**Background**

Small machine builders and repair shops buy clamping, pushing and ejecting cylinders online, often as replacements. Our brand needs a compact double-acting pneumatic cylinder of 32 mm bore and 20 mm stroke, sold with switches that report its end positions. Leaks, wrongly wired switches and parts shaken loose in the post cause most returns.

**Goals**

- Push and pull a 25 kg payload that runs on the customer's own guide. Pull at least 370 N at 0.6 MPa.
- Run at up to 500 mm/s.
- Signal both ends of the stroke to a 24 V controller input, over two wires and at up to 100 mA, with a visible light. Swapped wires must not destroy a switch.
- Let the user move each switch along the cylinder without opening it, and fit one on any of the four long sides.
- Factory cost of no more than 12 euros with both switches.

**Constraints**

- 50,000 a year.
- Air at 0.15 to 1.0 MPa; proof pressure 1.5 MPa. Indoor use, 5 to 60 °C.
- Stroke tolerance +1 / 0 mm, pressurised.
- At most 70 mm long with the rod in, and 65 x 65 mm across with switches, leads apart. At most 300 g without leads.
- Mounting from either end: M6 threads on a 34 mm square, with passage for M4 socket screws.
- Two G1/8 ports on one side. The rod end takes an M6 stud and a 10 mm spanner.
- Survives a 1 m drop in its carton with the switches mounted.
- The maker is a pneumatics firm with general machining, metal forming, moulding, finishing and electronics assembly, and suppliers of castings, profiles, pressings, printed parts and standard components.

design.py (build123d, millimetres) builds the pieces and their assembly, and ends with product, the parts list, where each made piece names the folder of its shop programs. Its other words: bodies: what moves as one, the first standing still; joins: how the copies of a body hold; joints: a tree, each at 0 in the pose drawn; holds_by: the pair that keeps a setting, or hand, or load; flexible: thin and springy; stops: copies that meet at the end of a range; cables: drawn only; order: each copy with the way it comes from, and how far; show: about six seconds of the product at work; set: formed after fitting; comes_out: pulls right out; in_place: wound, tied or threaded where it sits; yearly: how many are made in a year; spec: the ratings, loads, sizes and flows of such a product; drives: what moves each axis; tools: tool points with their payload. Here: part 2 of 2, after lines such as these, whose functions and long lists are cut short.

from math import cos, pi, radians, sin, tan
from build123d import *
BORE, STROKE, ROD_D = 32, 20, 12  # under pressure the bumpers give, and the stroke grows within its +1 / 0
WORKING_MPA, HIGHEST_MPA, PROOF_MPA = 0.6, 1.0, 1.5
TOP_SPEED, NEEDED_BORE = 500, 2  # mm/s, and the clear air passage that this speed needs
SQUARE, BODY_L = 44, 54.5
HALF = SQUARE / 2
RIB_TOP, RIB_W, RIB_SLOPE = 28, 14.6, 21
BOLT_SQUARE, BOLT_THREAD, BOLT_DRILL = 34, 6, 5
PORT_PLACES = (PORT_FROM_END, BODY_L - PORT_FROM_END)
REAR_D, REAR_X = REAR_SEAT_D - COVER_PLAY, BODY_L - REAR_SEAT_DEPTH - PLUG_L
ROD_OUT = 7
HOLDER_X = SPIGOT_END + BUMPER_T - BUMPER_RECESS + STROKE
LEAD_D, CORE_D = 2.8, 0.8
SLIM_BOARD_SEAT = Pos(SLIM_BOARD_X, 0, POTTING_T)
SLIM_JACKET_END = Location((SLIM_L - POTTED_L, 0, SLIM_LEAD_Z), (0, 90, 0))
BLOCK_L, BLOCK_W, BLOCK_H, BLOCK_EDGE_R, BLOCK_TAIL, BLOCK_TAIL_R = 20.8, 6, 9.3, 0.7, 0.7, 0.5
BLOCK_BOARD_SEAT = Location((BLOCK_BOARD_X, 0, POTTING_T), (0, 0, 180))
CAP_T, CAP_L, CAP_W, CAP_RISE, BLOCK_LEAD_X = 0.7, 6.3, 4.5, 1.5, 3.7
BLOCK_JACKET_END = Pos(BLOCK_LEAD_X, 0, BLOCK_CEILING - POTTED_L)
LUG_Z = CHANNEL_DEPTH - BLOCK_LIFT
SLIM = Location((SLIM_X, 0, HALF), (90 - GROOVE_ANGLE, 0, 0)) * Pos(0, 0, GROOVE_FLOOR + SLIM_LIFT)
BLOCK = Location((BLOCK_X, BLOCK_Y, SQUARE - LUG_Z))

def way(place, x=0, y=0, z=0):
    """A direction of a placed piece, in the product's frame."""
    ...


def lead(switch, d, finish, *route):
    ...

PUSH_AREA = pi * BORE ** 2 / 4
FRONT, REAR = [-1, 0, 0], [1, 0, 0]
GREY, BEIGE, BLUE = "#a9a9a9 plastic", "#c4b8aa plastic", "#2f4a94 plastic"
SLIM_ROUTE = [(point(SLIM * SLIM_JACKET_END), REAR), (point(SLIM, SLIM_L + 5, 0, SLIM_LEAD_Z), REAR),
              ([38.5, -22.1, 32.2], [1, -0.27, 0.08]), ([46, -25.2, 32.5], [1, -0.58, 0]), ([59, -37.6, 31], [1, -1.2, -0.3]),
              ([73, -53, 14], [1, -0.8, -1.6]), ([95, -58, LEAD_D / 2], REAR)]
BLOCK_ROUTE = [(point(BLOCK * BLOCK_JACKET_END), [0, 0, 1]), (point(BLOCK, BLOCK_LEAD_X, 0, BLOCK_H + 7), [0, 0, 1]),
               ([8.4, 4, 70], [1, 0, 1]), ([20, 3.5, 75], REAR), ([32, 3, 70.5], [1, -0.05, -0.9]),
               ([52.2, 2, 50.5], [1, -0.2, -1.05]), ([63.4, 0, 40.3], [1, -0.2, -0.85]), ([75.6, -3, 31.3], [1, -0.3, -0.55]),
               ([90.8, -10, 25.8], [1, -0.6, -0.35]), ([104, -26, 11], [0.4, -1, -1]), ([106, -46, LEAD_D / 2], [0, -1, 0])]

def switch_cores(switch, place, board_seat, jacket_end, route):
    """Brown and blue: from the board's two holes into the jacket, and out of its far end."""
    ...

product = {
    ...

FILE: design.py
    # The payload rides on a guide of its own and is moved along the axis; it doesn't hang on the rod's end
    # Allowed kinetic energy 0.24 J: 1.9 kg at top speed, or the whole payload throttled to 140 mm/s.
    # With the thrust of 1.0 MPa behind that, a bumper (1600 N/mm) gives 1.25 of its 1.5 mm, and passes 2 kN to its cover.
    "tools": [{"on": "Rod-1", "at": [-ROD_OUT, 0, HALF], "payload_kg": 25}],
    # Air: 0.15 to 1.0 MPa from the machine's 5/2 valve; the rear port extends the rod and the front port retracts it.
    # 24 V DC, 100 mA at most, from the machine's controller and its fuse: each switch lies in series with one of its inputs, on a two-core lead.
    # Brown goes from +24 V to pad J1.1 of the switch's board, and blue from pad J1.2 to the input.
    "cables": [lead("slim switch", LEAD_D, GREY, *SLIM_ROUTE), lead("block switch", LEAD_D, GREY, *BLOCK_ROUTE),
               *switch_cores("slim switch", SLIM, SLIM_BOARD_SEAT, SLIM_JACKET_END, SLIM_ROUTE),
               *switch_cores("block switch", BLOCK, BLOCK_BOARD_SEAT, BLOCK_JACKET_END, BLOCK_ROUTE)],
    # Each switch is potted lying on its back, under vacuum, once its collar or cap has closed the trough's end
    "order": [
        {"put": ["Body-1"]},
        {"group": "rear end", "steps": [
            {"put": ["Rear cover-1"]},
            {"put": ["Cover O-ring-2"], "from": FRONT, "travel": 6}]},
        {"put": ["@rear end"], "from": REAR, "travel": 12},  # then its lip is rolled
        {"group": "piston rod", "steps": [
            {"put": ["Rod-1"]},
            {"put": ["Magnet holder-1"], "from": REAR, "travel": 22},
            {"put": ["Wear ring-1"], "from": REAR, "travel": 20},
            {"put": ["Magnet-1"], "from": REAR, "travel": 16},
            {"put": ["Piston O-ring-1"], "from": REAR, "travel": 12},
            {"put": ["Piston-1"], "from": REAR, "travel": 12},  # then the rod is riveted
            {"put": ["Piston seal-1"], "from": REAR, "travel": 10},
            {"put": ["Bumper-2"], "from": REAR, "travel": 5},
            {"put": ["Bumper-1"], "from": FRONT, "travel": 42}]},
        {"put": ["@piston rod"], "from": FRONT, "travel": 55},  # greased, through a tapered sleeve
        {"group": "front end", "steps": [
            {"put": ["Front cover-1"]},
            {"put": ["Rod bush-1"], "from": REAR, "travel": 10},  # on a shouldered mandrel that sizes its bore
            {"put": ["Rod seal-1"], "from": FRONT, "travel": 8},  # folded to a kidney shape, and let go in its groove
            {"put": ["Cover O-ring-1"], "from": REAR, "travel": 9}]},
        {"put": ["@front end"], "from": FRONT, "travel": 22},
        {"put": ["Retaining ring-1"], "from": FRONT, "travel": 14},
        {"group": "slim circuit", "steps": [
            {"put": ["Slim switch board-1"]},
            {"put": ["Reed contact-1"], "from": way(SLIM, z=1), "travel": 4},  # the lead, threaded through its collar, is soldered with it
            {"put": ["Reed buffer-1"], "in_place": "poured"}]},
        {"group": "slim switch", "steps": [
            {"put": ["Slim switch housing-1"]},
            {"put": ["Threaded sleeve-1"], "from": way(SLIM, z=-1), "travel": 6},
            {"put": ["@slim circuit", "Slim switch collar-1"], "from": way(SLIM, z=-1), "travel": 6},  # the jacket is pressed between the jaws
            {"put": ["Slim switch potting-1"], "in_place": "poured"},
            {"put": ["Slim switch screw-1"], "from": way(SLIM, z=1), "travel": 8}]},
        {"put": ["@slim switch"], "from": FRONT, "travel": 38},  # set, then tightened to 0.05 N m on locking lacquer
        {"group": "block circuit", "steps": [
            {"put": ["Block switch board-1"]},
            {"put": ["Reed contact-2"], "from": [0, 0, 1], "travel": 4},
            {"put": ["Reed buffer-2"], "in_place": "poured"}]},
        {"group": "block switch", "steps": [
            {"put": ["Block switch housing-1"]},
            {"put": ["Block switch cap-1"], "from": FRONT, "travel": 9},
            {"put": ["@block circuit"], "from": [0, 0, -1], "travel": 6},  # its lead is threaded through the cap, soldered, and drawn back
            {"put": ["Block switch potting-1"], "in_place": "poured"},
            {"put": ["Hook-1"], "from": [0, 0, -1], "travel": 9},
            {"put": ["Block switch screw-1"], "from": [0, 0, 1], "travel": 8}]},
        {"put": ["@block switch"], "from": FRONT, "travel": 30},  # set, then tightened to 0.1 N m on locking lacquer
    ],
    "show": [{"move": {"stroke": STROKE}, "seconds": 1.5}, {"light": True, "seconds": 1}, {"light": False, "seconds": 0.1}, {"move": {"stroke": 0}, "seconds": 1.5},
             {"move": {"stroke": STROKE}, "seconds": 0.5}, {"light": True, "seconds": 0.8}, {"light": False, "seconds": 0.1}, {"move": {"stroke": 0}, "seconds": 0.5}],
    "spec": {
        "grams": 245,
        "size": [ROD_OUT + BODY_L, HALF + RIB_TOP, SQUARE - LUG_Z + BLOCK_H + CAP_RISE],
        "volts": 24,
        "mates": [["Body-1", "G1/8"], ["Body-1", "M6"], ["Body-1", f"holes {BOLT_SQUARE}"], ["Rod-1", "M6"]],
        # Each passage fills its chamber, and empties it on the other stroke.
        "flows": [{"of": "air", "bar": 10 * HIGHEST_MPA, "in": [PORT_PLACES[0], 2 - RIB_TOP, HALF], "out": [HOLDER_X - 5, 0, HALF + 11], "bore": NEEDED_BORE},
                  {"of": "air", "bar": 10 * HIGHEST_MPA, "in": [PORT_PLACES[1], 2 - RIB_TOP, HALF], "out": [REAR_X - 5, 0, HALF + 11], "open": {"stroke": STROKE}, "bore": NEEDED_BORE}],
        "loads": [{"in": "Body-1", "bar": 10 * PROOF_MPA}, {"joint": "stroke", "newtons": round(PUSH_AREA * HIGHEST_MPA)}],
    },
}
